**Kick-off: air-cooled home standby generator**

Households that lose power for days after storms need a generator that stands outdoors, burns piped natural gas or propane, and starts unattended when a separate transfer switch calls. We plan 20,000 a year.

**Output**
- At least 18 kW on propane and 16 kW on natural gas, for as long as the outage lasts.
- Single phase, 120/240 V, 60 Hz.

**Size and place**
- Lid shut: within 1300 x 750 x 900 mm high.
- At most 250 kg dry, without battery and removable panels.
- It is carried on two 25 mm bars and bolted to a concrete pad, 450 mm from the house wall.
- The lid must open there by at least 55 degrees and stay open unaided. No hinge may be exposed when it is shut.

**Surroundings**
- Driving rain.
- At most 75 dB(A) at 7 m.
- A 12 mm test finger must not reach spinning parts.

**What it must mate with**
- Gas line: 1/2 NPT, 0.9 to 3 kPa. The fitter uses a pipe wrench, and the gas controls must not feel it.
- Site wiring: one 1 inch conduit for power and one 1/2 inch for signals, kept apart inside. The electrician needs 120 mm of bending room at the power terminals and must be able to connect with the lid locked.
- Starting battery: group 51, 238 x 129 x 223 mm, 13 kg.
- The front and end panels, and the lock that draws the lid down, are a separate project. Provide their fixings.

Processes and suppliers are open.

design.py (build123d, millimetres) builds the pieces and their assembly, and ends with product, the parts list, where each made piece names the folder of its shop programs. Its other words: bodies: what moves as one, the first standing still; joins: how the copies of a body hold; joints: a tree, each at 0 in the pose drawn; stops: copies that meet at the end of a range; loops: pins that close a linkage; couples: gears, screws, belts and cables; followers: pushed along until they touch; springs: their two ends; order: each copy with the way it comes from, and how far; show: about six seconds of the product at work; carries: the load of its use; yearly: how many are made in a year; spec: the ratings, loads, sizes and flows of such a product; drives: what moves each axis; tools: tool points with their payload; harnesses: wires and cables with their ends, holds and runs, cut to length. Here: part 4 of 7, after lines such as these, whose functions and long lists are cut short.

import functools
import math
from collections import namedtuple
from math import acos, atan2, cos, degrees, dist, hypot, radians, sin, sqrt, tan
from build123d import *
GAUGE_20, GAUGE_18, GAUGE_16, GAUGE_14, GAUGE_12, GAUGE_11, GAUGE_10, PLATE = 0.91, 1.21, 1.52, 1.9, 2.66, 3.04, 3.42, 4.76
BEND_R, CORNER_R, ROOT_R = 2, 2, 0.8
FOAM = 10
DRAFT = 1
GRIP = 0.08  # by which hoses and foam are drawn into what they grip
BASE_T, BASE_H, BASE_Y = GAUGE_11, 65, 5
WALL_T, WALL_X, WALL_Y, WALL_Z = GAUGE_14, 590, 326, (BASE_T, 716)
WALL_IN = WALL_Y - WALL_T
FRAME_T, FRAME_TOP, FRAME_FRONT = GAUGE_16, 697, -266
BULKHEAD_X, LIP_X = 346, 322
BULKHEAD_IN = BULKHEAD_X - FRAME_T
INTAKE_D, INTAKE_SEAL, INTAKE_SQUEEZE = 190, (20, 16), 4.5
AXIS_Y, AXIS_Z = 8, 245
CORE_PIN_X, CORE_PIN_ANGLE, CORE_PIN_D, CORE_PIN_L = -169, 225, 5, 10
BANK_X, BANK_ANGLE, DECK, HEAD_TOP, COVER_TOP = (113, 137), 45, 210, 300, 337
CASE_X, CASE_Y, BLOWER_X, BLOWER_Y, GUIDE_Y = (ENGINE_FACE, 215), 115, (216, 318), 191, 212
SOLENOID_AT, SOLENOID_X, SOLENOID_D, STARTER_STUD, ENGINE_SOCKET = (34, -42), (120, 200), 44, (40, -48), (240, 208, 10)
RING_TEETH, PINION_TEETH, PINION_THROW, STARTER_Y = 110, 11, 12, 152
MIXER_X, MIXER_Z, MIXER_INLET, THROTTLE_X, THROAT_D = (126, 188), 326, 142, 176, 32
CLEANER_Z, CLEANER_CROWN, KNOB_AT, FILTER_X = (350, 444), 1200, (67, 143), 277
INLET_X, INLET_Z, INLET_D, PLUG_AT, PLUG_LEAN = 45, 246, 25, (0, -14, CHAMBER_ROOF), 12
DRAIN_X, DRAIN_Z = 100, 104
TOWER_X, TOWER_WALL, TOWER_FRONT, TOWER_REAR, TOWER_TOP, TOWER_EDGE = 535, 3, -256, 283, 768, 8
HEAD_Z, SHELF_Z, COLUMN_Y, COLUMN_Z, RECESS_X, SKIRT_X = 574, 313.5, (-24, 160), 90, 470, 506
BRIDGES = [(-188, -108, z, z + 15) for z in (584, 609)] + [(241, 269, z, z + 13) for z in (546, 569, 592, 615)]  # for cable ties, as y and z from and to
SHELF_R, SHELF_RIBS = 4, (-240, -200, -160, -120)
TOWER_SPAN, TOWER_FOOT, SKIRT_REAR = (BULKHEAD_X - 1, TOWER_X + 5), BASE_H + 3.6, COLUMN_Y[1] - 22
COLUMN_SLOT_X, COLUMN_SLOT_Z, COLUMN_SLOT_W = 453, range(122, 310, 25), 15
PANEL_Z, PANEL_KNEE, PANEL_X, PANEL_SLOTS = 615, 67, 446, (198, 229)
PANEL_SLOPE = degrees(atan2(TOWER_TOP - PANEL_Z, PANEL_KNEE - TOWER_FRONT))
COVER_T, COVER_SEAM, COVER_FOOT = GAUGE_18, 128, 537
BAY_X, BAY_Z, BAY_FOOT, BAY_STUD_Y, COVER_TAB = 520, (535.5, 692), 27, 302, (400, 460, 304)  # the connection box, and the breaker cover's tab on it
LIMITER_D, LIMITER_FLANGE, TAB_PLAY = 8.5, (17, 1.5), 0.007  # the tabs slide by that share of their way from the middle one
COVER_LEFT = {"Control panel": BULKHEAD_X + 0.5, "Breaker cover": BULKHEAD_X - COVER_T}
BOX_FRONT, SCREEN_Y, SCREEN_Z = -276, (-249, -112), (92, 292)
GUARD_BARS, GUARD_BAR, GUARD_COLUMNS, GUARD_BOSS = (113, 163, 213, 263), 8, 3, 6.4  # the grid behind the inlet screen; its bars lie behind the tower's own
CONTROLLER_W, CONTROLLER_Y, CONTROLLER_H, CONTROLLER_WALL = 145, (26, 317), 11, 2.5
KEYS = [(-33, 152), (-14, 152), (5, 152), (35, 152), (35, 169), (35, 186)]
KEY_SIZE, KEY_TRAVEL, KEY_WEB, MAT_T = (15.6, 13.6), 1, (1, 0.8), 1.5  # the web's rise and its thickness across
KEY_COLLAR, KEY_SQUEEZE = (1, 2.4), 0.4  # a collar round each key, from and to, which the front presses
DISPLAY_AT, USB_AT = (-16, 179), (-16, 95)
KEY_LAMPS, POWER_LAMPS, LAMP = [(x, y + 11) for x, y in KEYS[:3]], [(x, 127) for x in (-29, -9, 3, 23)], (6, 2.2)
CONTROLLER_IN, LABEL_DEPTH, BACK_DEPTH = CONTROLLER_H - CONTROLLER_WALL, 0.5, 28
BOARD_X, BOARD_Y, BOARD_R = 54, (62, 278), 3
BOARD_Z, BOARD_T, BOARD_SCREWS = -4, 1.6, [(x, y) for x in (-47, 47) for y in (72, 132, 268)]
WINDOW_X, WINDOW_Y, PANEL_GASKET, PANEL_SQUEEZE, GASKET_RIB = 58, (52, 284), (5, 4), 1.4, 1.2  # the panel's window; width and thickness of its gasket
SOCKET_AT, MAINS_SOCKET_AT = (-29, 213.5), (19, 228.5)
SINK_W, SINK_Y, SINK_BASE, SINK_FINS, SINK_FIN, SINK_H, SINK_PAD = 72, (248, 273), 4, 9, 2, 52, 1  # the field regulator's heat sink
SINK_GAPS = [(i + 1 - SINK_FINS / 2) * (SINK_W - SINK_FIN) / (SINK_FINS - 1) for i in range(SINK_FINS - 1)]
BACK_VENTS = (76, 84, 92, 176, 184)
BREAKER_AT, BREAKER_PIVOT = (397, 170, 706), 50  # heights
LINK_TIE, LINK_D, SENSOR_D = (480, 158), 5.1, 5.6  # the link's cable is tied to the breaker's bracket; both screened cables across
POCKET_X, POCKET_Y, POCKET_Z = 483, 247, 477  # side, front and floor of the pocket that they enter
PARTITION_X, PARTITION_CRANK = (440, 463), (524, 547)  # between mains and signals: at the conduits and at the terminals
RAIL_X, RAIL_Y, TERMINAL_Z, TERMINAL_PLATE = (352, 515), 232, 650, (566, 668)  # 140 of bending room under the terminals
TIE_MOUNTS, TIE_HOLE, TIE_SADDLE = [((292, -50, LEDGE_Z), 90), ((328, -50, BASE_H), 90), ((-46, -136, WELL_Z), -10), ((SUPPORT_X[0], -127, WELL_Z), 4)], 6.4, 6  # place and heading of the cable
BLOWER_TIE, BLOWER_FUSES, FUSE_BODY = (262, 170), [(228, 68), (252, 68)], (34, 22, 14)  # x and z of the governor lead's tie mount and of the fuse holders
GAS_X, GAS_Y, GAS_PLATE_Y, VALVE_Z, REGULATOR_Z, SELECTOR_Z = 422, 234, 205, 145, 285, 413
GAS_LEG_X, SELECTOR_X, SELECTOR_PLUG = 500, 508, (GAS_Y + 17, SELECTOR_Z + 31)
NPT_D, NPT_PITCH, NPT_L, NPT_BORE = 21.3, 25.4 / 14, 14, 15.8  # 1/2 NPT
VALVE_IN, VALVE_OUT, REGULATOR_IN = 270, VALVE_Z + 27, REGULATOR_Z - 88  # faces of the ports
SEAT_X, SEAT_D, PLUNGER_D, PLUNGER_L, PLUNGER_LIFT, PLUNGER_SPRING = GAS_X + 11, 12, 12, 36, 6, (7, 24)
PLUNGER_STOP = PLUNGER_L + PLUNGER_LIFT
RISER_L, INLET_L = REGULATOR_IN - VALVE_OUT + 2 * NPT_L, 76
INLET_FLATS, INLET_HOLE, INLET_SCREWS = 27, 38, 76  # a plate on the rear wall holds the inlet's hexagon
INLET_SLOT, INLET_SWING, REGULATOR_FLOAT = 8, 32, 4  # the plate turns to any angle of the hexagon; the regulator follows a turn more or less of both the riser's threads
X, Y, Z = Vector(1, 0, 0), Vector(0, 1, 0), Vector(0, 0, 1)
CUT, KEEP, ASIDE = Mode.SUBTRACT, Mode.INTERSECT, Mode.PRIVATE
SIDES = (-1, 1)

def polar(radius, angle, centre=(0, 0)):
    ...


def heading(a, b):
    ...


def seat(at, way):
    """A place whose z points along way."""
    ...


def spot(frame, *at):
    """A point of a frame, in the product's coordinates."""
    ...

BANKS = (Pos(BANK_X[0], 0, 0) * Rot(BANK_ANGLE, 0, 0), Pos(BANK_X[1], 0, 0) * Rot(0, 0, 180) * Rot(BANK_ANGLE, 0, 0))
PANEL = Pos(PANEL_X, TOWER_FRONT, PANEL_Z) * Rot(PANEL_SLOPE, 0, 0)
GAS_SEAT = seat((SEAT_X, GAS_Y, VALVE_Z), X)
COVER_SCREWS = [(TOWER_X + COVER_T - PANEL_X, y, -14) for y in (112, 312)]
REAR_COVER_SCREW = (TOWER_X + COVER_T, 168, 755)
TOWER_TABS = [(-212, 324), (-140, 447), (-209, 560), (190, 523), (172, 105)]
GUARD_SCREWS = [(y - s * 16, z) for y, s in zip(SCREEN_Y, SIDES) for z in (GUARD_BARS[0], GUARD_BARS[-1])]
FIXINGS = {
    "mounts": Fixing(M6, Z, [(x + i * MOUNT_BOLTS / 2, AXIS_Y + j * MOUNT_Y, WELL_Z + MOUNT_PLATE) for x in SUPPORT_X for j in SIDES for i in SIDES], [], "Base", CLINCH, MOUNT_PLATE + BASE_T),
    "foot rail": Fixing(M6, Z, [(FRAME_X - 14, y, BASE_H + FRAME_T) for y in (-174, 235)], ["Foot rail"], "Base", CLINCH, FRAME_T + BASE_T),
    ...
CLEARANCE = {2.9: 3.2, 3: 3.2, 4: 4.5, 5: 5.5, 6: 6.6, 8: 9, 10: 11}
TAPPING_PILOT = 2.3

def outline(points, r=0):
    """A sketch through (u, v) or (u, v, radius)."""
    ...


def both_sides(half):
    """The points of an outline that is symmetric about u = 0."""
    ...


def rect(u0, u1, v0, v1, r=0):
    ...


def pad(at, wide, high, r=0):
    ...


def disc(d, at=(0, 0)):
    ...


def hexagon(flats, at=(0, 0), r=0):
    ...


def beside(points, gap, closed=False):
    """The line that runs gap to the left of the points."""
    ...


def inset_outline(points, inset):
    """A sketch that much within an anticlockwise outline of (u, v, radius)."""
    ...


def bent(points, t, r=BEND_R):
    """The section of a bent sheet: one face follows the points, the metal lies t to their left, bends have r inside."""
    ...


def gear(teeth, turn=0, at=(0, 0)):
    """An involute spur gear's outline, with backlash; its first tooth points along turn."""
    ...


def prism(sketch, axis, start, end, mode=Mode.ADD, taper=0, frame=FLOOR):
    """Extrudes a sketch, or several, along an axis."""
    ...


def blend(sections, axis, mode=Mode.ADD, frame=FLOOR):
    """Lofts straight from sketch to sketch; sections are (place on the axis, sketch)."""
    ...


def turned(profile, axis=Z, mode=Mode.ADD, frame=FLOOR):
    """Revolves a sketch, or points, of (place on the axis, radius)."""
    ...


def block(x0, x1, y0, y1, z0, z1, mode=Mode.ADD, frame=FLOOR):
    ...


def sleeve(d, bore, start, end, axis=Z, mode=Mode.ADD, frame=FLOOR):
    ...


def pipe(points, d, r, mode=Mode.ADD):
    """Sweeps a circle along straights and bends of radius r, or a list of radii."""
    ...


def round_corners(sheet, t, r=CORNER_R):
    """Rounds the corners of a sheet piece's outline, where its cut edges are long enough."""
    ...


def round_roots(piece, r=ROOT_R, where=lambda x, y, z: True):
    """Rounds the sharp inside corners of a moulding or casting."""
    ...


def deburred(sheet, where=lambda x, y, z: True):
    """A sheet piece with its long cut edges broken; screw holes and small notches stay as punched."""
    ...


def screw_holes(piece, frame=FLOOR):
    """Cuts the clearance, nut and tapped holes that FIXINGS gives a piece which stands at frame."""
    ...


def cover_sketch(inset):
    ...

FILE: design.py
def air_baffle(bank):
    """The pressed guide that wraps a cylinder, with its screws."""
    s, x, end, t = SIDES[bank], BANK_X[bank], BLOWER_X[0], 1.2
    face = lambda proud: s * (GUIDE_Y + proud)
    with BuildPart() as baffle:
        prism(bent([(s * y, z) for y, z in ((CASE_Y + 15, 0), (GUIDE_Y, 76), (GUIDE_Y, 209), (122, 299), (60, 299))], s * t, 12), X, x - 108, end)
        prism(outline([(x - 108, -2), (x - 82, -2), (x - 82, 46), (x - 90, 72), (x - 108, 96, 5), (x - 85, 125), (x - 85, 196), (x - 64, 268), (x + 28, 268), (x + 28, 305), (x - 108, 305)]), Y, s * 50, face(8), CUT)
        prism(outline([(x - 83, -2), (x - 6, -2), (x - 30, 24, 8), (x - 83, 24)]), Y, s * CASE_Y, s * 170, CUT)
        prism(bent([(s * (CASE_Y + 16), 3), (s * (CASE_Y + 16), 25), (s * 157.5, 25)], s * t, 2), X, x - 78, x - 22)  # tab on the crankcase
        prism(rect(x - 84, x - 44, 114, 168, 11), Y, face(0), face(8), taper=20)
        fillet(baffle.edges().group_by(Axis.Y)[-bank], 4)
        for dx in (-33, 23):
            turned([(-0.5, 0), (-0.5, 11), (3, 8, 2), (3, 4), (1, 3), (1, 0)], frame=seat((x + dx, s * 191, 56.5), (0, s * 76, -82)))
        prism([rect(x - 19, x + 39, 143, 215, 12), disc(6, (190, 125))], Y, face(-12), face(10), CUT)
        prism(rect(x - 23, x + 43, 139, 196, 14), Y, face(-3.8), face(-0.5))
        prism(rect(x - 19, x + 39, 143, 215, 12), Y, face(0), face(-3), CUT, taper=40)  # dished round the spark plug
        prism(pad((x, 172), 28, 36, 12), Y, face(-4), face(0), CUT)
        prism(rect(x - 84, x - 30, 174, 194, 3), Y, face(0), face(1.5))  # lap of the port's heat guard
        prism(rect(x - 76, x - 62, 173, 195, 2), Y, face(0), face(3))  # its clip
        for at, y in (((x - 38, 13), CASE_Y + 16), ((x - 36, 181), GUIDE_Y + 1.5)):
            prism(hexagon(10, at), Y, s * y, s * (y + 6))
        prism(rect(0, -s * (end - x - 1), 44, 120), Z, 297, 299, frame=BANKS[bank])  # lap of the valley's guide
        prism(hexagon(10, (-s * (202 - x), 60)), Z, 299, 305, frame=BANKS[bank])
        prism([cover_sketch(-2), *[disc(6, (-s * (192 - x), y)) for y in (10, 105)]], Z, 280, 320, CUT, frame=BANKS[bank])
        pipe(runner_path(bank), INLET_D + 10, 19, CUT)
        prism(disc(78, (STARTER_Y, 0)), X, 0, end, CUT)
    return baffle.part.solids().sort_by(SortBy.VOLUME)[-1]


def runner_path(bank):
    """From the mixer to a head's inlet port."""
    s = SIDES[bank]
    return [(208, s * 4, MIXER_Z), (206, s * 50, 296), *[spot(BANKS[bank], -s * INLET_X, y, INLET_Z) for y in (132, 96)]]


def make_engine_front_baffle():
    return air_baffle(0)


def make_engine_rear_baffle():
    return air_baffle(1)


OIL_HOSES, OIL_HOSE_D = [[(x + 6, -24, 292), (x, -78, 286), (x - 12, -92, 226)] for x in (266, 244)], 15


@functools.cache
def blower_form(inset):
    wings = [(70, -158), (150, -115), (BLOWER_Y, -20), (BLOWER_Y, 216), (174, 272), (122, 308), (62, 262)]
    mouth = [(62, -148), (128, -104), (162, -20), (158, 180), (146, 232), (110, 262), (58, 240)]
    ring = lambda half: outline(beside(both_sides(half), inset, closed=True), 14)
    with BuildPart() as form:
        blend([(BLOWER_X[0], ring(wings)), (BLOWER_X[0] + 48, ring(wings)), (BLOWER_X[1] - inset, ring(mouth))], X)
    return form.part


def make_engine_blower_housing():
    with BuildPart() as housing:
        add(blower_form(0))
        add(blower_form(3), mode=CUT)
        prism((outline(both_sides([(70, -156), (148, -113), (189, -20), (189, -2), (100, -2)])) - disc(180) - disc(60, (STARTER_Y, 0))).faces(), X, CASE_X[1], BLOWER_X[0] + 1)  # back plate
        prism([pad((y, 0), 9, round(2 * sqrt((INTAKE_D / 2) ** 2 - y**2)) - 6, 4) for y in range(-84, 85, 12)], X, BLOWER_X[1] - 4, BLOWER_X[1], CUT)  # guard
        add((blower_form(-3) - blower_form(1)) & block(BLOWER_X[0] + 3, BLOWER_X[0] + 47, -200, -116, 268, 320, ASIDE))  # hatch over the oil cooler
        add(block(*BLOWER_X, -200, 200, -24, -23, ASIDE) - blower_form(1), mode=CUT)  # seam of the lower half
        for path in OIL_HOSES:
            pipe(path, OIL_HOSE_D, 20, CUT)
        sleeve(INTAKE_D + 2 * INTAKE_SEAL[0] + 4, INTAKE_D - 2, BLOWER_X[1], BULKHEAD_IN - INTAKE_SEAL[1] + INTAKE_SQUEEZE, X)  # presses the intake seal
        x, mouth, z = ENGINE_SOCKET
        prism(pad((x, z), 22, 22, 3), Y, BLOWER_Y - 1, mouth)  # socket of the ignition, its speed pulse, the oil switch and the oil temperature sensor
        prism([disc(TIE_HOLE, at) for at in (BLOWER_TIE, *BLOWER_FUSES)], Y, BLOWER_Y - 4, BLOWER_Y, CUT)
    return housing.part


def make_engine_manifold():
    """Inlet manifold, with the oil filter's pedestal and the lifting bracket's post."""
    with BuildPart() as manifold:
        blend([(MIXER_X[1], rect(-34, 34, 302, 364, 8)), (215, rect(-50, 50, 302, 360, 16)), (240, rect(-46, 46, 300, 330, 14))], X)
        for bank in (0, 1):
            pipe(runner_path(bank), INLET_D + 8, 19)
        prism(rect(196, 213, -40, 40, 4), Z, 350, 396)
        turned([(255, 0), (255, 30), (296, 32), (300, 38), (310, 38), (310, 0)], frame=Pos(FILTER_X, 4, 0))
        block(230, FILTER_X, -26, 24, 280, 305)
        add(blower_form(0), mode=CUT)
        for bank, frame in enumerate(BANKS):
            prism(outline([(-55, DECK), (100, DECK), (110, 286), (-55, 286)]), X, -64, 64, CUT, frame=frame)
            pipe(runner_path(bank), INLET_D, 19, CUT)
        for path in OIL_HOSES:
            pipe(path[:2], OIL_HOSE_D, 0, CUT)
        prism(disc(THROAT_D, (0, MIXER_Z)), X, MIXER_X[1], 222, CUT)
    return manifold.part


def make_engine_mixer():
    x0, x1 = MIXER_X
    with BuildPart() as mixer:
        prism(rect(-28, 28, 302, 352, 8), X, x0, x1)
        for x in (x0, x1 - 6):
            prism(rect(-36, 36, 301, 354, 6), X, x, x + 6)
        prism([disc(10, (s * 33, 334)) for s in SIDES], X, x0, x0 + 22)
        prism(disc(18, (THROTTLE_X, MIXER_Z)), Y, -38, 38)
        prism(disc(16, (MIXER_INLET, MIXER_Z)), Y, 0, 62)  # gas inlet
        prism(disc(THROAT_D, (0, MIXER_Z)), X, x0, x1, CUT)
        prism(disc(12, (MIXER_INLET, MIXER_Z)), Y, 0, 62, CUT)
        prism(disc(6.06, (THROTTLE_X, MIXER_Z)), Y, -38, 38, CUT)
    return mixer.part


def make_engine_throttle():
    with BuildPart() as throttle:
        prism(disc(6), Y, -42, 52)
        prism(disc(THROAT_D - 0.6), X, -0.6, 0.6)
        prism(outline([(-14, 16), (-2, 15), (0, 9), (10, 12), (12, -5), (3, -8), (2, -18), (-10, -14), (-7, 0)], 2), Y, -40, -38.2)
        prism([disc(3, at) for at in ((-7, 11), (6, 7), (-3, -12))], Y, -40, -38.2, CUT)
    return throttle.part


def make_engine_stepper():
    # The governor's motor
    with BuildPart() as motor:
        prism(disc(35), Y, 38, 60)
        prism(disc(6.06), Y, 38, 52.2, CUT)
    return motor.part


def over_cleaner(sink, dip=0, fade=30):
    """The room over the cleaner's crown, sunk all over and dipping further from x = fade toward its nose."""
    r = CLEANER_CROWN - sink
    crown = outline([(-50, r - 4 - dip), (fade, r, 300), (165, r, 200), (250, r - 22), (250, r + 40), (-50, r + 40)])
    return Pos(0, 0, CLEANER_Z[1] - CLEANER_CROWN) * revolve(Rot(-12, 0, 0) * Plane.XZ.location * crown, Axis.X, 24, mode=ASIDE)


def cleaner_walls(inset):
    """The cover's sides, with a notch for the lifting bracket."""
    half = [(68, 190, 8), (84, 250, 9), (181, 190, 10), (179, 110, 300), (159, -9, 10), (130, -32, 10), (45, -41, 300)]
    return prism(inset_outline([(x, y, r) for y, x, r in both_sides(half)], inset), Z, CLEANER_Z[0], CLEANER_Z[1] + 1, ASIDE, taper=3)


def make_engine_cleaner_cover():
    low, top = CLEANER_Z
    # Steps in the crown: the line that each follows, and how far it sinks, dips and reaches
    steps = [((-50, 34), (250, 82), (2.5,)), ((-50, 70), (170, 98), (2.5, 3, 80)), ((-50, 103), (170, 137), (2.5, 6, 80)), ((176, 72), (250, 72), (4,))]
    with BuildPart() as cover:
        add(cleaner_walls(0))
        add(over_cleaner(0), mode=CUT)
        for s in SIDES:
            for (x0, y0), (x1, y1), depth in steps:
                add(prism(outline([(x0, s * y0), (x1, s * y1), (x1, s * 190), (x0, s * 190)]), Z, low, top + 1, ASIDE) & over_cleaner(*depth), mode=CUT)
        add(prism(rect(-6, 108, -17, 17, 3), Z, low, top + 1, ASIDE) & over_cleaner(0.6), mode=CUT)  # label field
        add(cleaner_walls(3) - over_cleaner(6, 6, 80), mode=CUT)
        for s in SIDES:
            well = lambda wall: rect(KNOB_AT[0] - 22 - wall, KNOB_AT[0] + 22 + wall, s * (KNOB_AT[1] - 21 - wall), s * 220, 21 + wall)
            add(prism(well(3), Z, top - 25, top, ASIDE) & cleaner_walls(1) - over_cleaner(5, 6, 80))
            prism(well(0), Z, top - 22, top, CUT)
        turned([(136, 0), (136, 17), (192, 30), (192, 0)], X, mode=CUT, frame=Pos(0, 0, top + 18))  # room for the lifting hook
        add(turned([(150, 20.3), (150, 23), (192, 33), (192, 30)], X, ASIDE, Pos(0, 0, top + 18)) & cleaner_walls(1) - over_cleaner(3))
        prism(outline([(112, low), (136, low + 10), (138, low + 28, 5), (166, low + 28, 5), (172, low + 19), (250, low + 28), (250, low)]), Y, -190, 190, CUT)
        prism([disc(6, (KNOB_AT[0], s * KNOB_AT[1])) for s in SIDES], Z, top - 25, top, CUT)
    return cover.part


def make_engine_cleaner_base():
    floor = CLEANER_Z[0] + 29
    with BuildPart() as base:
        add(cleaner_walls(3.2))
        block(-50, 250, -190, 190, floor, floor + 3, KEEP)
        prism(outline([(48, floor), (48, 338), (70, 322, 10), (72, 300, 6), (MIXER_X[0], 300), (MIXER_X[0], floor)]), Y, -36, 36)
        prism([rect(x, x + 4, -42, 42) for x in (102, MIXER_X[0] - 4)], Z, 300, floor)
        prism([disc(14, (KNOB_AT[0], s * KNOB_AT[1])) for s in SIDES], Z, floor, CLEANER_Z[1] - 25)
        prism(rect(78, 120, -30, 30, 6), Z, 306, floor + 3, CUT)
        prism(disc(THROAT_D, (0, MIXER_Z)), X, 110, MIXER_X[0], CUT)
    return base.part


def make_engine_air_filter():
    floor = CLEANER_Z[0] + 32
    with BuildPart() as element:
        prism(rect(0, 160, -105, 105, 60), Z, floor, floor + 41)
        prism(rect(25, 135, -80, 80, 35), Z, floor, floor + 37, CUT)
    return element.part


def make_engine_cleaner_knob():
    with BuildPart() as knob:
        turned([(-3, 0), (-3, 3), (0, 3), (0, 17), (5, 16, 2), (6, 8), (17, 7, 2), (17, 0)])
        prism(pad((0, 0), 32, 6, 2.5), Z, 4, 17, taper=2)
    return knob.part


def make_engine_lifting_bracket():
    with BuildPart() as bracket:
        prism(bent([(192, 396), (217, 396), (217, 431)], 3, 3), Y, -47, 47)
        for s in SIDES:  # darts in the bend
            prism(outline([(206, 398), (215, 398), (215, 407)]), Y, s * 20 - 3, s * 20 + 3)
        prism([pad((s * 20, 418), 22, 14, 6) for s in SIDES], X, 210, 220, CUT)
        prism([hexagon(10, (201, s * 37)) for s in SIDES], Z, 399, 406)
    return bracket.part


def make_engine_oil_filter():
    with BuildPart() as can:
        turned([(310, 0), (310, 37), (316, 37), (316, 36), (393, 36, 8), (393, 0)])
        prism([Rot(0, 0, 360 * i / 14) * rect(35.2, 40, -10, 10) for i in range(14)], Z, 372, 393, CUT)  # flats for the wrench
    return can.part


def make_engine_oil_cooler():
    # In the blower housing's front wing
    with BuildPart() as cooler:
        block(220, 264, -165, -80, 200, 228)
        prism([rect(226, 258, y, y + 4) for y in range(-158, -105, 8)], Z, 200, 228, CUT)
        for path in OIL_HOSES:
            pipe(path, OIL_HOSE_D, 20)
    return cooler.part


DIPSTICK = [(44, 88, 110), (44, 104, 110), (22, 122, 200), (19, 164, 318), (-28, 173, 388)]


def make_engine_dipstick_tube():
    with BuildPart() as tube:
        pipe(DIPSTICK, 8, [10, 60, 60])
    return tube.part


def make_engine_dipstick():
    with BuildPart() as handle:
        turned([(0, 0), (0, 9), (14, 9, 2), (16, 4), (24, 4), (24, 0)])
        prism(pad((0, 38), 30, 34, 13), X, -4, 4)
        prism(pad((0, 39), 18, 20, 8), X, -4, 4, CUT)
    return handle.part


def plug_lead(bank):
    s, x = SIDES[bank], BANK_X[bank]
    with BuildPart() as lead:
        pipe([(x, s * 210, 173), (x, s * 226, 173), (x + 28, s * 229, 155)], 15, 9)
        pipe([(x + 14, s * 227.5, 164), (x + 39, s * 230.2, 148), (x + 60, s * 228, 106), (222, s * 222, 108), (228, s * 192, 108)], 7, [30, 22, 9])
    return lead.part


def make_engine_front_plug_lead():
    return plug_lead(0)


def make_engine_rear_plug_lead():
    return plug_lead(1)


def make_engine_starter():
    # Motor with its solenoid and stud
    with BuildPart() as starter:
        turned([(74, 0), (74, 36, 5), (200, 36), (214, 24), (214, 6.04), (150, 6.04), (150, 0)], X)
        prism(disc(SOLENOID_D, SOLENOID_AT), X, *SOLENOID_X)
        prism(disc(8, STARTER_STUD), X, SOLENOID_X[0] - 14, SOLENOID_X[0])
    return starter.part


def make_engine_starter_shaft():
    with BuildPart() as shaft:
        turned([(150.2, 0), (150.2, 6), (214.2, 6), (214.2, 9), (217, 9), (217, 6), (229 + PINION_THROW, 6), (229 + PINION_THROW, 9), (244, 9), (244, 0)], X)
    return shaft.part


def make_engine_starter_pinion():
    with BuildPart() as pinion:
        prism(gear(PINION_TEETH), X, 217, 229)
        prism(disc(12.06), X, 217, 229, CUT)
    return pinion.part


# ---------------------------------------------------------------- oil drain and gas train

DRAIN_HOSE = [(DRAIN_X, -178, DRAIN_Z), (DRAIN_X, -236, DRAIN_Z), (165, -240, 172), (224, -234, 268), (226, -234, 400), (231, -244, 594)]
GAS_HOSE = [(395, GAS_Y, SELECTOR_Z), (265, GAS_Y, SELECTOR_Z), (170, 280, 610), (MIXER_INLET, 120, AXIS_Z + MIXER_Z), (MIXER_INLET, AXIS_Y + 40, AXIS_Z + MIXER_Z)]
GAS_BEND = 100  # the hose swings over the rear cylinder in one arch


def make_drain_valve():
    """From the engine's foot at z = 0 out to its barb."""
    with BuildPart() as valve:
        turned([(-12, 0), (-12, 7), (0, 7), (0, 9), (43, 9), (43, 5), (60, 5), (60, 0)])
        for z in (0, 32):
            prism(hexagon(20), Z, z, z + 9)
        prism(disc(14, (0, 21)), Y, 0, 15)
        prism(pad((0, 21), 7, 26, 3), Y, 15, 19)
        prism(disc(7), Z, -12, 60, CUT)
    return valve.part


def make_drain_hose():
    radii = [36, 200, 150, 400]
    with BuildPart() as hose:
        pipe(DRAIN_HOSE, 17, radii)
        pipe(DRAIN_HOSE, 10 - GRIP, radii, CUT)
    return hose.part


def make_hose_clip():
    """Holds the drain hose's end up; the hose runs along z, the jaws grip the baffle's edge."""
    with BuildPart() as clip:
        prism(disc(20), Z, -10, 10)
        prism(outline([(-8, 5), (-7, 5), (-7, 32.2), (-22, 32.2), (-22, 31.2), (-9, 31.2), (-9, 30), (-22, 30), (-22, 29), (-8, 29)]), Z, 5, 17)
        prism([disc(17), rect(1, 5, -11, 0)], Z, -10, 10, CUT)
    return clip.part


def make_gas_hose():
    with BuildPart() as hose:
        pipe(GAS_HOSE, 24, GAS_BEND)
        pipe(GAS_HOSE, 16 - GRIP, GAS_BEND, CUT)
    return hose.part


def make_gas_bracket():
    # From the bulkhead round the gas train to the rear wall
    leg = GAS_LEG_X - GAUGE_14
    with BuildPart() as bracket:
        prism(bent([(BULKHEAD_X, GAS_PLATE_Y - 32), (BULKHEAD_X, GAS_PLATE_Y), (leg, GAS_PLATE_Y), (leg, WALL_IN), (GAS_LEG_X + 17, WALL_IN)], -GAUGE_14), Z, 122, 345)
        round_corners(bracket, GAUGE_14, 5)
        screw_holes("Gas bracket")
        slots = [pad((x, z), CLEARANCE[6], CLEARANCE[6] + 2 * REGULATOR_FLOAT, CLEARANCE[6] / 2) for x, _, z in FIXINGS["regulator"].points]
        prism(slots, Y, GAS_PLATE_Y - GAUGE_14, GAS_PLATE_Y, CUT)
    return bracket.part


def make_gas_valve():
    # Body and coil; the gas stands behind the plunger and helps to shut it
    with BuildPart() as valve:
        prism(pad((GAS_X, VALVE_Z), 60, 2 * (VALVE_OUT - VALVE_Z), 5), Y, GAS_PLATE_Y, VALVE_IN)
        prism(disc(42, (GAS_Y, VALVE_Z)), X, GAS_X, GAS_X + 72)
        prism(disc(NPT_D, (GAS_X, VALVE_Z)), Y, VALVE_IN - NPT_L, VALVE_IN, CUT)
        prism(disc(NPT_D, (GAS_X, GAS_Y)), Z, VALVE_OUT - NPT_L, VALVE_OUT, CUT)
        prism(rect(GAS_X - 7.5, SEAT_X + 12, VALVE_Z - 7.5, VALVE_Z + 7.5, 7), Y, GAS_Y + 9, VALVE_IN - NPT_L, CUT)
        prism(rect(GAS_Y - 12, VALVE_IN - NPT_L, VALVE_Z - 12, VALVE_Z + 12, 8), X, SEAT_X, SEAT_X + 15, CUT)
        pipe([(SEAT_X, GAS_Y, VALVE_Z), (GAS_X, GAS_Y, VALVE_Z), (GAS_X, GAS_Y, VALVE_OUT)], SEAT_D, 8, CUT)
        prism(disc(PLUNGER_D + 0.1), Z, 0, PLUNGER_STOP, CUT, frame=GAS_SEAT)
        screw_holes("Gas valve")
    return valve.part


def make_gas_plunger():
    # With its sealing disc, which lies on the seat at z = 0
    spring_d, spring_l = PLUNGER_SPRING
    with BuildPart() as plunger:
        turned([(0, 0), (0, SEAT_D / 2 + 2), (4, SEAT_D / 2 + 2, 1), (4, PLUNGER_D / 2), (PLUNGER_L, PLUNGER_D / 2), (PLUNGER_L, 0)])
        prism(disc(spring_d + 0.4), Z, PLUNGER_STOP - spring_l, PLUNGER_L, CUT)
    return plunger.part


def make_gas_regulator():
    """Diaphragm case, with the fuel selector's block and the hose barb on top."""
    low = REGULATOR_IN
    with BuildPart() as regulator:
        turned([(GAS_PLATE_Y, 0), (GAS_PLATE_Y, 60), (226, 67), (226, 73), (236, 73), (236, 67), (258, 58, 8), (262, 0)], Y, frame=Pos(GAS_X, 0, REGULATOR_Z))
        prism(disc(34, (GAS_X, GAS_Y)), Z, low, SELECTOR_Z)
        prism(pad((GAS_Y, SELECTOR_Z), 48, 76, 8), X, 400, SELECTOR_X)
        prism(disc(16, (GAS_Y, SELECTOR_Z)), X, 370, 400)
        prism(disc(11, SELECTOR_PLUG), X, SELECTOR_X, SELECTOR_X + 4)
        prism(hexagon(5, SELECTOR_PLUG), X, SELECTOR_X + 1, SELECTOR_X + 4, CUT)
        prism(disc(NPT_D, (GAS_X, GAS_Y)), Z, low, low + NPT_L, CUT)
        pipe([(GAS_X, GAS_Y, low), (GAS_X, GAS_Y, SELECTOR_Z), (370, GAS_Y, SELECTOR_Z)], 13, 12, CUT)
        prism(disc(12.06, (GAS_Y, SELECTOR_Z)), X, SELECTOR_X - 28, SELECTOR_X, CUT)
        screw_holes("Gas regulator")
    return regulator.part


def make_fuel_selector():
    """A pointer on the plug that chooses between the jets for natural gas and propane."""
    with BuildPart() as knob:
        turned([(-28, 0), (-28, 6), (0, 6), (0, 12), (11, 11, 3), (11, 0)], X)
        prism(outline(both_sides([(2.5, -32), (9, 0, 20), (2.5, 36)]), 2), X, 0, 6, taper=3)
        prism(disc(12), X, 7, 11, CUT)
        prism(hexagon(7), X, 7, 10)
    return knob.part


def make_gas_riser():
    with BuildPart() as nipple:
        sleeve(NPT_D, NPT_BORE, 0, RISER_L)
    return nipple.part


def make_gas_inlet():
    # Its 1/2 NPT socket takes the site's gas line
    with BuildPart() as inlet:
        prism(disc(NPT_D), Z, 0, INLET_L)
        prism(hexagon(INLET_FLATS), Z, INLET_L - 28, INLET_L)
        turned([(0, 0), (0, NPT_BORE / 2), (INLET_L - 20, NPT_BORE / 2), (INLET_L - 18, NPT_D / 2), (INLET_L, NPT_D / 2), (INLET_L, 0)], mode=CUT)
    return inlet.part


def inlet_pin_holes():
    """The plate's guide the drill through the rear wall, once the plate is set."""
    return [disc(CORE_PIN_D, (GAS_X, VALVE_Z + s * INLET_SCREWS / 2)) for s in SIDES]


def make_inlet_plate():
    # Takes the fitter's torque and the pipe's weight off the gas valve; it is turned to suit the hexagon, then bolted and pinned
    centre = (GAS_X, VALVE_Z)
    with BuildPart() as plate:
        with BuildSketch(Plane.XZ.offset(-WALL_Y)):
            add(disc(INLET_SCREWS + 3 * INLET_SLOT, centre))
            add(hexagon(INLET_FLATS + 0.3, centre, 0.8), mode=CUT)
            for hole in inlet_pin_holes():
                add(hole, mode=CUT)
            for side in (0, 180):
                SlotArc(Edge.make_three_point_arc(*[polar(INLET_SCREWS / 2, side + s * INLET_SWING, centre) for s in (-1, 0, 1)]), INLET_SLOT, mode=CUT)
        extrude(amount=-GAUGE_11)
    return plate.part


# ---------------------------------------------------------------- tower, controller and electrics

@functools.cache
def tower_form(inset):
    """The tower's outside, or the room that much within it; it is drawn off along +x."""
    front, rear = COLUMN_Y
    column = [(TOWER_FRONT - 2, 800, 14), (TOWER_FRONT - 2, HEAD_Z - 3, 13), (front, HEAD_Z - 3, 40), (front, COLUMN_Z, 14), (rear, COLUMN_Z, 14), (rear, 340, 60)]
    head = [(62, 560, 30), (74, 697, 10), (222, 697, 10), (222, 534, 22), (320, 534, 14), (320, 800, 14)]
    sketch = lambda points: inset_outline(points, inset)
    with BuildPart() as form:
        prism(sketch(column + head), X, BULKHEAD_X, TOWER_X - inset, taper=DRAFT)
        fillet(form.edges().group_by(Axis.X)[-1], TOWER_EDGE - inset)
        prism(sketch([(20, 790, 8), (20, 536, 8), (310, 536, 8), (310, 790, 8)]), X, BULKHEAD_X, RECESS_X - inset, taper=DRAFT)
        prism(sketch([(-330, SHELF_Z, 8), (-330, 30, 8), (SKIRT_REAR, 30, 8), (SKIRT_REAR, SHELF_Z, 8)]), X, BULKHEAD_X, SKIRT_X - inset, taper=DRAFT)  # the air box under the battery
        prism(outline([(BULKHEAD_X, 1.7 * inset - 130), (380 - 0.9 * inset, 1.1 * inset - 84, 30 - inset), (387 - inset, -10), (BULKHEAD_X, -10)]), Z, SHELF_Z - 20, HEAD_Z + 20)  # clears the fan's inlet
        round_roots(form, 12 + inset, lambda x, y, z: z < SHELF_Z - 20 and x > SKIRT_X - 20)
        round_roots(form, 5 + inset, lambda x, y, z: z > SHELF_Z and y > 40)
    return form.part


def tower_room():
    with BuildPart() as room:
        add(tower_form(TOWER_WALL))
        round_roots(room, SHELF_R + TOWER_WALL)
    return room.part


def panel_line(under):
    """The covers' top face as (y, z), that much lower."""
    return beside([polar(-80, PANEL_SLOPE, (TOWER_FRONT, PANEL_Z)), (PANEL_KNEE, TOWER_TOP), (TOWER_REAR + COVER_T, TOWER_TOP), (TOWER_REAR + COVER_T, 500)], -under)


def screen_sketch(grown):
    return rect(SCREEN_Y[0] - grown, SCREEN_Y[1] + grown, SCREEN_Z[0] - grown, SCREEN_Z[1] + grown, 3 + grown)


def cover_seat(mode):
    """Opens the tower's head toward its two covers."""
    return blend([(x, outline([*panel_line(under), (340, 500), (340, 820), (-340, 820)])) for x, under in zip(TOWER_SPAN, (COVER_T, COVER_T + 3))], X, mode)


def shelf_front(mode):
    """The shelf's front edge, notched to clear the bulkhead's flange."""
    far = TOWER_SPAN[1]
    return prism(outline([(BULKHEAD_X, -261), (386.5, -262), (387, -287.5), (far, -286), (far, -340), (BULKHEAD_X, -340)]), Z, 20, SHELF_Z + 20, mode)


def pocket_notch(mode):
    # Opens the floor of the tower's head over the conduits
    return prism(outline([(BULKHEAD_X, POCKET_Y - 3), (POCKET_X + 1, POCKET_Y - 1), (POCKET_X + 2, WALL_Y), (BULKHEAD_X, WALL_Y)]), Z, BAY_Z[0] - 20, BAY_Z[0] + 20, mode)


def bridge_windows(mode):
    return prism([rect(y0 + 2, y1 - 2, z0 - 3.5, z1 + 3.5, 1.5) for y0, y1, z0, z1 in BRIDGES], X, TOWER_X - 8, TOWER_X + 1.5, mode, taper=3)


def tower_bosses():
    return [spot(PANEL, *p)[1:] for p in COVER_SCREWS] + [REAR_COVER_SCREW[1:]]


def tab_slots():
    """The second tab locates the tower; the slots of the others point at it, so that the moulding can shrink and swell."""
    wide, middle = LIMITER_D + 0.6, TOWER_TABS[1]
    return [Pos(*at) * Rot(0, 0, heading(middle, at)) * pad((0, 0), wide + round(2 * TAB_PLAY * dist(at, middle)), wide, wide / 2) for at in TOWER_TABS]


def make_tab_limiter():
    """Takes a nut's force past the tower's plastic."""
    flange, t = LIMITER_FLANGE
    with BuildPart() as limiter:
        sleeve(LIMITER_D, CLEARANCE[6], 0, TOWER_WALL)
        sleeve(flange, CLEARANCE[6], TOWER_WALL, TOWER_WALL + t)
    return limiter.part


def make_tower():
    wall, inside, skirt = TOWER_WALL, TOWER_X - TOWER_WALL, SKIRT_X - TOWER_WALL
    shelf = lambda x: SHELF_Z - (x - BULKHEAD_X) * tan(radians(DRAFT))
    with BuildPart() as tower:
        add(tower_form(0))
        blend([(x, rect(-290, COLUMN_Y[0] + 14, shelf(x) - t, shelf(x))) for x, t in ((SKIRT_X, wall + 0.2), (TOWER_X - 1, wall - 0.8))], X)  # for a group 51 battery
        round_roots(tower, 1.5, lambda x, y, z: x > SKIRT_X - 1 and z < SHELF_Z - 4)
        round_roots(tower, SHELF_R)
        prism([pad(at, 32, 30, 3) for at in TOWER_TABS], X, BULKHEAD_X, BULKHEAD_X + wall, taper=DRAFT)
        prism([rect(*bridge, 3) for bridge in BRIDGES], X, TOWER_X - 1, TOWER_X + 4, taper=8)
        add(tower_room(), mode=CUT)
        bridge_windows(CUT)
        prism([disc(13, at) for at in tower_bosses()], X, inside, inside - 11, taper=DRAFT)
        prism(screen_sketch(2), X, skirt, skirt - FOAM, taper=DRAFT)  # frame for the inlet screen
        prism(screen_sketch(0.2), X, skirt - FOAM, skirt, CUT, taper=DRAFT)
        prism([disc(GUARD_BOSS, at) for at in GUARD_SCREWS], X, skirt, skirt - FOAM, taper=DRAFT)
        for y in SHELF_RIBS:
            blend([(x, rect(y - t / 2, y + t / 2, shelf(x) - deep, shelf(x) - 1)) for x, t, deep in ((skirt, 3.6, 15), (skirt - 125, 1.2, 9))], X)
        round_roots(tower, where=lambda x, y, z: abs(y) > 170 if x < BULKHEAD_X + 2 * wall else z < SHELF_Z or z > 640)
        cover_seat(CUT)
        blend([(x, outline([(-340, 20), (200, 20), (200, z), (-281, z, 6), (-281, SHELF_Z - 7), (-340, SHELF_Z - 7)])) for x, z in zip(TOWER_SPAN, (TOWER_FOOT, TOWER_FOOT + 2))], X, CUT)
        shelf_front(CUT)
        pocket_notch(CUT)
        prism([rect(-248, -124, z, z + 15, 4) for z in range(93, 270, 25)], X, SKIRT_X, skirt, CUT, taper=3)
        prism([rect(COLUMN_Y[1] - 14, COLUMN_Y[1] + 9, z, z + COLUMN_SLOT_W) for z in COLUMN_SLOT_Z], X, TOWER_X, COLUMN_SLOT_X, CUT, taper=0.7)
        prism(tab_slots(), X, BULKHEAD_X, BULKHEAD_X + wall, CUT)
        screw_holes("Tower")
    return tower.part


def folded_air_box_front():
    t, left, right, low, top = GAUGE_18, BULKHEAD_X + 4, SKIRT_X - TOWER_WALL, BASE_H, SHELF_Z - TOWER_WALL - 3.5
    fold = BEND_R + t
    with BuildPart() as box:
        prism(bent([(BOX_FRONT + 12, top), (BOX_FRONT, top), (BOX_FRONT, low), (BOX_FRONT + 30, low)], t), X, left, right - fold - 1)
        prism(bent([(right - 10, BOX_FRONT), (right, BOX_FRONT), (right, -214)], t), Z, low + fold + 1, top - fold - 1)
        prism(rect(SCREEN_Y[0] - 3, -200, SCREEN_Z[0] - 3, top, 2), X, right - 3, right + 1, CUT)
        round_corners(box, t)
        screw_holes("Air box front")
    return box.part


def make_air_box_front():
    return deburred(folded_air_box_front())


def make_air_box_foam():
    with BuildPart() as foam:
        prism(rect(BULKHEAD_X + 8, SKIRT_X - 16, BASE_H + 6, SHELF_Z - 12.5, 1), Y, BOX_FRONT + GAUGE_18, BOX_FRONT + GAUGE_18 + FOAM)
    return foam.part


def make_inlet_screen():
    """Open-cell filter foam behind the tower's slots."""
    with BuildPart() as screen:
        prism(screen_sketch(0.3), X, SKIRT_X - TOWER_WALL - FOAM, SKIRT_X - TOWER_WALL)
        prism([disc(GUARD_BOSS + 1.6, at) for at in GUARD_SCREWS], X, BULKHEAD_X, SKIRT_X, CUT)
    return screen.part


def make_screen_guard():
    # Backs the foam against the fan's suction
    face, half = SKIRT_X - TOWER_WALL - FOAM, GUARD_BAR / 2
    pitch, bars = (SCREEN_Y[1] - SCREEN_Y[0]) / GUARD_COLUMNS, (SCREEN_Z[0] - 2, *GUARD_BARS, SCREEN_Z[1] + 2)
    windows = [pad((SCREEN_Y[0] + (i + 0.5) * pitch, (low + high) / 2), pitch - half, high - low - GUARD_BAR, 3) for i in range(GUARD_COLUMNS) for low, high in zip(bars, bars[1:])]
    with BuildPart() as guard:
        prism(screen_sketch(2), X, face - GAUGE_20, face)
        prism(windows, X, face - GAUGE_20, face, CUT)
        screw_holes("Screen guard")
    return guard.part


def window_sketch(grown):
    return rect(-WINDOW_X - grown, WINDOW_X + grown, WINDOW_Y[0] - grown, WINDOW_Y[1] + grown, 6 + grown)


def make_controller_gasket():
    # Closed-cell sponge round the panel's window, which a rib of the controller's front presses
    wide, thick = PANEL_GASKET
    with BuildPart() as gasket:
        prism(window_sketch(wide), Z, 0, thick)
        prism(window_sketch(0), Z, 0, thick, CUT)
    return gasket.part


def folded_control_panel():
    t, fold = COVER_T, BEND_R + COVER_T
    left, right = COVER_LEFT["Control panel"], TOWER_X + t
    slope, lip = dist((TOWER_FRONT, PANEL_Z), (PANEL_KNEE, TOWER_TOP)), polar(-4, PANEL_SLOPE, (TOWER_FRONT, PANEL_Z))
    with BuildPart() as panel:
        prism(bent([(lip[0], lip[1] - 6), lip, (PANEL_KNEE, TOWER_TOP), (COVER_SEAM + 6, TOWER_TOP)], -t), X, left + fold, right - fold)
        prism(bent([(right - PANEL_X - 8, 0), (right - PANEL_X, 0), (right - PANEL_X, -23)], -t), Y, 0, slope - 6, frame=PANEL)
        tabs = [(y + dy, z, 3) for _, y, _ in COVER_SCREWS[:1] for dy, z in ((-18, -12), (-10, -24), (10, -24), (18, -12))]
        prism(outline([(-1, -12), *tabs, (294, -12, 3), (302, -24), (302, -30), (-1, -30)]), X, right - PANEL_X - 2, right - PANEL_X + 1, CUT, frame=PANEL)
        prism(bent([(left - PANEL_X + 8, 0), (left - PANEL_X, 0), (left - PANEL_X, -70)], t), Y, 8, slope - 3, frame=PANEL)
        prism(outline([(0, -12), (175, -12, 3), (slope - 36, -69), (slope - 3, -fold), (slope, -fold), (slope, -80), (0, -80)]), X, left - PANEL_X - 1, left - PANEL_X + 2, CUT, frame=PANEL)
        prism(bent([(left + 8, TOWER_TOP), (left, TOWER_TOP), (left, FRAME_TOP - 5)], t), Y, PANEL_KNEE + 2, COVER_SEAM - 6)
        prism(bent([(right - 8, TOWER_TOP), (right, TOWER_TOP), (right, TOWER_TOP - 12)], -t), Y, PANEL_KNEE + 2, COVER_SEAM + 6)
        prism(window_sketch(0), Z, -2, 1, CUT, frame=PANEL)
        round_corners(panel, t)
        prism([pad((y, -7.5), 8, 3, 1.5) for y in PANEL_SLOTS], X, right - PANEL_X - 2, right - PANEL_X + 1, CUT, frame=PANEL)
        screw_holes("Control panel")
    return panel.part


def make_control_panel():
    panel = deburred(folded_control_panel(), lambda x, y, z: y < PANEL_KNEE - 7)  # the slope
    return deburred(panel, lambda x, y, z: y > PANEL_KNEE)  # the top

def folded_breaker_cover():
    t, fold = COVER_T, BEND_R + COVER_T
    left, right, rear = COVER_LEFT["Breaker cover"], TOWER_X + t, TOWER_REAR + t
    with BuildPart() as cover:
        prism(bent([(COVER_SEAM - 6, TOWER_TOP + t), (COVER_SEAM + 8, TOWER_TOP + t), (COVER_SEAM + 12, TOWER_TOP), (rear, TOWER_TOP), (rear, COVER_FOOT)], -t), X, left + fold, right - fold)
        prism(bent([(left + 8, TOWER_TOP), (left, TOWER_TOP), (left, FRAME_TOP + 1)], t), Y, COVER_SEAM + 14, rear - fold - 1)
        block(left, BULKHEAD_X, COVER_SEAM - 10, COVER_SEAM + 14, FRAME_TOP + 1, TOWER_TOP - fold - 1)
        prism(bent([(right - 8, TOWER_TOP), (right, TOWER_TOP), (right, TOWER_TOP - 22)], -t), Y, COVER_SEAM + 14, rear - fold - 1)
        prism(bent([(right - 8, rear), (right, rear), (right, rear - 14)], -t), Z, COVER_FOOT, TOWER_TOP - 24)
        prism(outline([(left, COVER_FOOT), (left, BAY_Z[1] + fold + 1), (BAY_X + 1, BAY_Z[1] + fold + 1, 2), (BAY_X + 1, COVER_FOOT)]), Y, TOWER_REAR, rear, CUT)  # clears the connection box
        prism(bent([(TOWER_REAR, BAY_Z[1] + 8), (TOWER_REAR, BAY_Z[1]), (COVER_TAB[2], BAY_Z[1])], t), X, *COVER_TAB[:2])
        prism(pad(BREAKER_AT, 37, 55, 1), Z, TOWER_TOP - 2, TOWER_TOP + 2, CUT)
        round_corners(cover, t)
        screw_holes("Breaker cover")
    return cover.part


def make_breaker_cover():
    return deburred(folded_breaker_cover(), lambda x, y, z: COVER_SEAM + 15 < y < TOWER_REAR - 4)


def flange_notch():
    """Clears the bulkhead's rear flange and its nuts."""
    prism(rect(BULKHEAD_X - 5, BULKHEAD_X + 29, WALL_IN - 8, WALL_Y + 5, 1), Z, POCKET_Z - BAY_FOOT, BAY_Z[1], CUT)


def make_connection_box():
    # Shuts the site's wiring in between tower and rear wall
    t, (low, top) = FRAME_T, BAY_Z
    with BuildPart() as box:
        prism(bent([(POCKET_X + BEND_R, low), (BAY_X, low), (BAY_X, top), (BULKHEAD_X, top), (BULKHEAD_X, top - BAY_FOOT)], t), Y, TOWER_REAR, WALL_IN)
        flange_notch()
        round_corners(box, t)
        screw_holes("Connection box")
    return box.part


def make_conduit_pocket():
    # Leads the site's wires up from their conduits into the connection box, with 75 of room to bend
    t, top, left, fold = FRAME_T, BAY_Z[0], BULKHEAD_X + FRAME_T, BEND_R + FRAME_T + 0.5
    section = [(left, POCKET_Z - BAY_FOOT), (left, POCKET_Z), (POCKET_X, POCKET_Z)]
    with BuildPart() as pocket:
        prism(bent([*section, (POCKET_X, top - t), (POCKET_X + 20, top - t)], t), Y, TOWER_REAR, WALL_IN)
        prism(bent([*section, (POCKET_X, top - fold)], t), Y, POCKET_Y + fold, TOWER_REAR)
        prism(bent([(POCKET_Y + 2 * fold, POCKET_Z), (POCKET_Y, POCKET_Z), (POCKET_Y, top)], -t), X, BULKHEAD_X + fold, POCKET_X - fold)
        block(BULKHEAD_X + 0.5, POCKET_X, POCKET_Y, POCKET_Y + t, POCKET_Z + fold, top)
        block(POCKET_X - t, POCKET_X, POCKET_Y + t + 0.5, TOWER_REAR - 2, POCKET_Z + fold, top)
        flange_notch()
        round_corners(pocket, t)
        screw_holes("Conduit pocket")
    return pocket.part


def make_bay_partition():
    # Parts the transfer switch's link from the mains, from its conduit up to its terminals
    t, (foot, head), (knee, neck) = GAUGE_18, PARTITION_X, PARTITION_CRANK
    low, top, fold, front = POCKET_Z + FRAME_T + 0.5, BAY_Z[1] - FRAME_T - 0.5, BEND_R + t + 1, POCKET_Y + FRAME_T
    with BuildPart() as partition:
        prism(bent([(foot, low), (foot, knee), (head, neck), (head, top)], -t), Y, front + 0.5, WALL_IN - 0.5)
        block(head, head + t, RAIL_Y + 0.5, front + 0.5, neck + 4, top)
        prism(pad((RAIL_Y, TERMINAL_Z), 17, 37, 1), X, head, head + t, CUT)  # over the rail
        for key, x, y in (("partition foot", foot, front), ("partition", head, RAIL_Y)):
            z = FIXINGS[key].points[0][2]
            block(x, x + t, y, y + fold, z - 14, z + 14, CUT)
            prism(bent([(x, y + 2 * fold), (x, y), (x + 21, y)], t), Z, z - 12, z + 12)
        round_corners(partition, t)
        screw_holes("Bay partition")
    return partition.part


def make_terminal_bracket():
    # Turns the terminals toward the rear wall's opening
    side = BAY_X - FRAME_T
    with BuildPart() as bracket:
        prism(bent([(BULKHEAD_X, RAIL_Y - 31), (BULKHEAD_X, RAIL_Y), (side - FRAME_T, RAIL_Y), (side - FRAME_T, TOWER_REAR + 26)], -FRAME_T), Z, *TERMINAL_PLATE)
        round_corners(bracket, FRAME_T)
        screw_holes("Terminal bracket")
    return bracket.part


def controller_sketch(inset):
    half, (low, high) = CONTROLLER_W / 2, CONTROLLER_Y
    return inset_outline(both_sides([(0, low - 13, 200), (half, low + 9, 9), (half, high - 9, 9), (0, high + 13, 200)]), inset)


def key_sketches(grown):
    return [pad(at, *[side + 2 * grown for side in KEY_SIZE], 4.3 + grown) for at in KEYS]


def make_controller_front():
    high, under = CONTROLLER_H, CONTROLLER_IN
    screws, head_screws = [[p[:2] for p in FIXINGS[key].points] for key in ("controller", "controller head")]
    rib, crest = PANEL_GASKET[0] / 2, PANEL_GASKET[1] - PANEL_SQUEEZE
    lamps = [pad(at, LAMP[0] + 0.2, LAMP[1] + 0.2) for at in KEY_LAMPS + POWER_LAMPS]
    with BuildPart() as front:
        for inset, mode in ((0, Mode.ADD), (CONTROLLER_WALL, CUT)):
            prism(controller_sketch(inset), Z, 0, high - inset, mode, taper=7)
            fillet(front.edges().filter_by_position(Axis.Z, high - inset - 0.01, high - inset + 0.01), 5 - inset)
        prism(window_sketch(rib + GASKET_RIB / 2), Z, under, crest, taper=DRAFT)
        prism(window_sketch(rib - GASKET_RIB / 2), Z, crest, under, CUT, taper=DRAFT)
        prism([disc(5.8, at) for at in head_screws], Z, under, 0, taper=DRAFT)
        prism([disc(5.8, at) for at in BOARD_SCREWS], Z, under, BOARD_Z + BOARD_T, taper=DRAFT)
        prism([disc(9.6, at) for at in screws], Z, under, 0, taper=DRAFT)
        round_roots(front)
        prism([rect(-59, 59, 118, 208, 5), rect(-59, 59, 215, 300, 5)], Z, high - LABEL_DEPTH, high, CUT)  # label fields
        prism([disc(8.8, at) for at in screws], Z, high - 1, high, CUT)
        round_roots(front, 0.4)
        prism([pad(DISPLAY_AT, 46, 15, 1), pad(USB_AT, 14, 9, 1), *key_sketches(0), *lamps], Z, under, high, CUT)
        prism([disc(TAPPING_PILOT + 0.1, at) for at in BOARD_SCREWS], Z, BOARD_Z + BOARD_T, under, CUT, taper=0.6)
        prism([disc(TAPPING_PILOT + 0.1, at) for at in head_screws], Z, 0, under, CUT, taper=0.6)
        prism([disc(CLEARANCE[4] + 0.3, at) for at in screws], Z, 0, high, CUT, taper=DRAFT)
    return front.part


def make_controller_back():
    wall, floor = CONTROLLER_WALL, BOARD_Z - BACK_DEPTH
    with BuildPart() as back:
        prism(rect(-55, 55, 60, 280, 5), Z, BOARD_Z, BOARD_Z - wall)
        prism(rect(-41, 41, 63, 277, 6), Z, BOARD_Z - wall, floor, taper=2)
        fillet(back.edges().group_by(Axis.Z)[0], wall + ROOT_R)
        prism(rect(-41 + wall, 41 - wall, 63 + wall, 277 - wall, 6 - wall), Z, BOARD_Z, floor + wall, CUT, taper=2)
        round_roots(back)
        openings = [pad((SOCKET_AT[0] + 2, SOCKET_AT[1]), 20, 44, 1), pad(MAINS_SOCKET_AT, 37, 20, 1), rect(-SINK_W / 2 - 0.5, SINK_W / 2 + 0.5, SINK_Y[0] - 3, SINK_Y[1] + 0.5), *[pad((0, y), 60, 3, 1.5) for y in BACK_VENTS]]
        prism(openings, Z, floor, floor + wall + 1, CUT)
        screw_holes("Controller back", PANEL)
    return back.part


def make_controller_board():
    # Engine control, voltage regulator and charger
    with BuildPart() as board:
        prism(rect(-BOARD_X, BOARD_X, *BOARD_Y, BOARD_R), Z, 0, BOARD_T)
        screw_holes("Controller board", PANEL * Pos(0, 0, BOARD_Z))
    return board.part


def make_heat_sink():
    # Under the field regulator's bridge, switch and diode; its fins stand out of the controller into the tower's air
    top, gap = BOARD_Z - SINK_PAD, SINK_GAPS[1] - SINK_GAPS[0] - SINK_FIN
    with BuildPart() as sink:
        prism(rect(-SINK_W / 2, SINK_W / 2, top - SINK_H, top, 0.5), Y, *SINK_Y)
        prism([pad((x, top - SINK_BASE - SINK_H), gap, 2 * SINK_H, 1.5) for x in SINK_GAPS], Y, *SINK_Y, CUT)
        screw_holes("Heat sink", PANEL)
    return sink.part


def make_thermal_pad():
    # Insulates the heat sink from the board
    with BuildPart() as mat:
        prism(rect(-SINK_W / 2 - 2, SINK_W / 2 + 2, SINK_Y[0] - 2, SINK_Y[1] + 1.3, 3.5), Z, BOARD_Z - SINK_PAD, BOARD_Z)
        screw_holes("Thermal pad", PANEL)
    return mat.part


def make_keypad():
    """One unbroken skin of silicone: each key stands on a thin sloping web in a collar, which seals between the board and the front."""
    (inner, outer), (rise, web), low, top = KEY_COLLAR, KEY_WEB, BOARD_Z + BOARD_T, CONTROLLER_IN + KEY_SQUEEZE
    foot, side = CONTROLLER_IN - 1, -0.2
    root = foot - rise
    with BuildPart() as keypad:
        prism(outline([(-47, 141), (49, 141), (49, 197), (23, 197), (23, 161.5), (-47, 161.5)], 2), Z, low, low + MAT_T)
        for collar in key_sketches(outer):
            prism(collar, Z, low + MAT_T, top, taper=DRAFT)
        prism(key_sketches(inner), Z, top, root, CUT, taper=DRAFT)
        prism(key_sketches(side + rise), Z, root, foot, taper=45)
        prism(key_sketches(side), Z, foot, CONTROLLER_H + 1, taper=2)
        for below, roof in zip(key_sketches(inner), key_sketches(side + rise)):
            blend([(low, below), (root - web, roof)], Z, CUT)
        prism(key_sketches(side + rise), Z, root - web, foot, CUT, taper=45)
        prism([disc(5.4, at) for at in KEYS], Z, foot, low + KEY_TRAVEL, taper=2)  # each ends in a carbon pill
    return keypad.part


def make_display():
    with BuildPart() as display:
        prism(pad(DISPLAY_AT, 58, 24), Z, BOARD_Z + BOARD_T, CONTROLLER_IN - 2)
    return display.part


def light_guides(places):
    """From the lamps on the board up into the controller's face."""
    prism([pad(at, *LAMP) for at in places], Z, CONTROLLER_IN, CONTROLLER_H - LABEL_DEPTH, taper=DRAFT)
    prism([pad(at, *LAMP) for at in places], Z, CONTROLLER_IN - 1.5, BOARD_Z + BOARD_T + 2, taper=DRAFT)


def make_display_window():
    with BuildPart() as window:
        prism(pad((DISPLAY_AT[0], DISPLAY_AT[1] - 3.3), 54, 29, 2), Z, CONTROLLER_IN - 1.5, CONTROLLER_IN)
        prism(pad(DISPLAY_AT, 45.8, 14.8, 1), Z, CONTROLLER_IN, CONTROLLER_H - LABEL_DEPTH, taper=DRAFT)
        prism(pad(DISPLAY_AT, 43, 12, 1), Z, CONTROLLER_IN - 1.5, CONTROLLER_IN, CUT, taper=3)
        light_guides(KEY_LAMPS)
    return window.part


def make_lamp_window():
    (left, y), (right, _) = POWER_LAMPS[0], POWER_LAMPS[-1]
    with BuildPart() as window:
        prism(rect(left - 6, right + 6, y - 4, y + 4, 2), Z, CONTROLLER_IN - 1.5, CONTROLLER_IN)
        light_guides(POWER_LAMPS)
    return window.part


def make_port_cover():
    face = CONTROLLER_H
    with BuildPart() as cover:
        prism(pad(USB_AT, 14.3, 9.3, 1), Z, face - 4, face)
        prism(pad(USB_AT, 21, 15, 2), Z, face, face + 3, taper=2)
        prism(pad((USB_AT[0] - 8, USB_AT[1]), 4, 11, 1.5), Z, face + 3, face + 9, taper=2)
        prism(pad(USB_AT, 10, 5, 1), Z, face - 4, face, CUT, taper=2)
    return cover.part


def make_breaker_bracket():
    top, right = BREAKER_AT[2], TOWER_X - TOWER_WALL
    with BuildPart() as bracket:
        prism(bent([(BULKHEAD_X, 652), (BULKHEAD_X, top), (right - FRAME_T, top), (right - FRAME_T, 731)], -FRAME_T), Y, 124, 192)
        round_corners(bracket, FRAME_T)
        prism([pad((LINK_TIE[0] + s * 4, LINK_TIE[1]), 3, 6, 1.5) for s in SIDES], Z, top - FRAME_T, top, CUT)
        screw_holes("Breaker bracket")
    return bracket.part
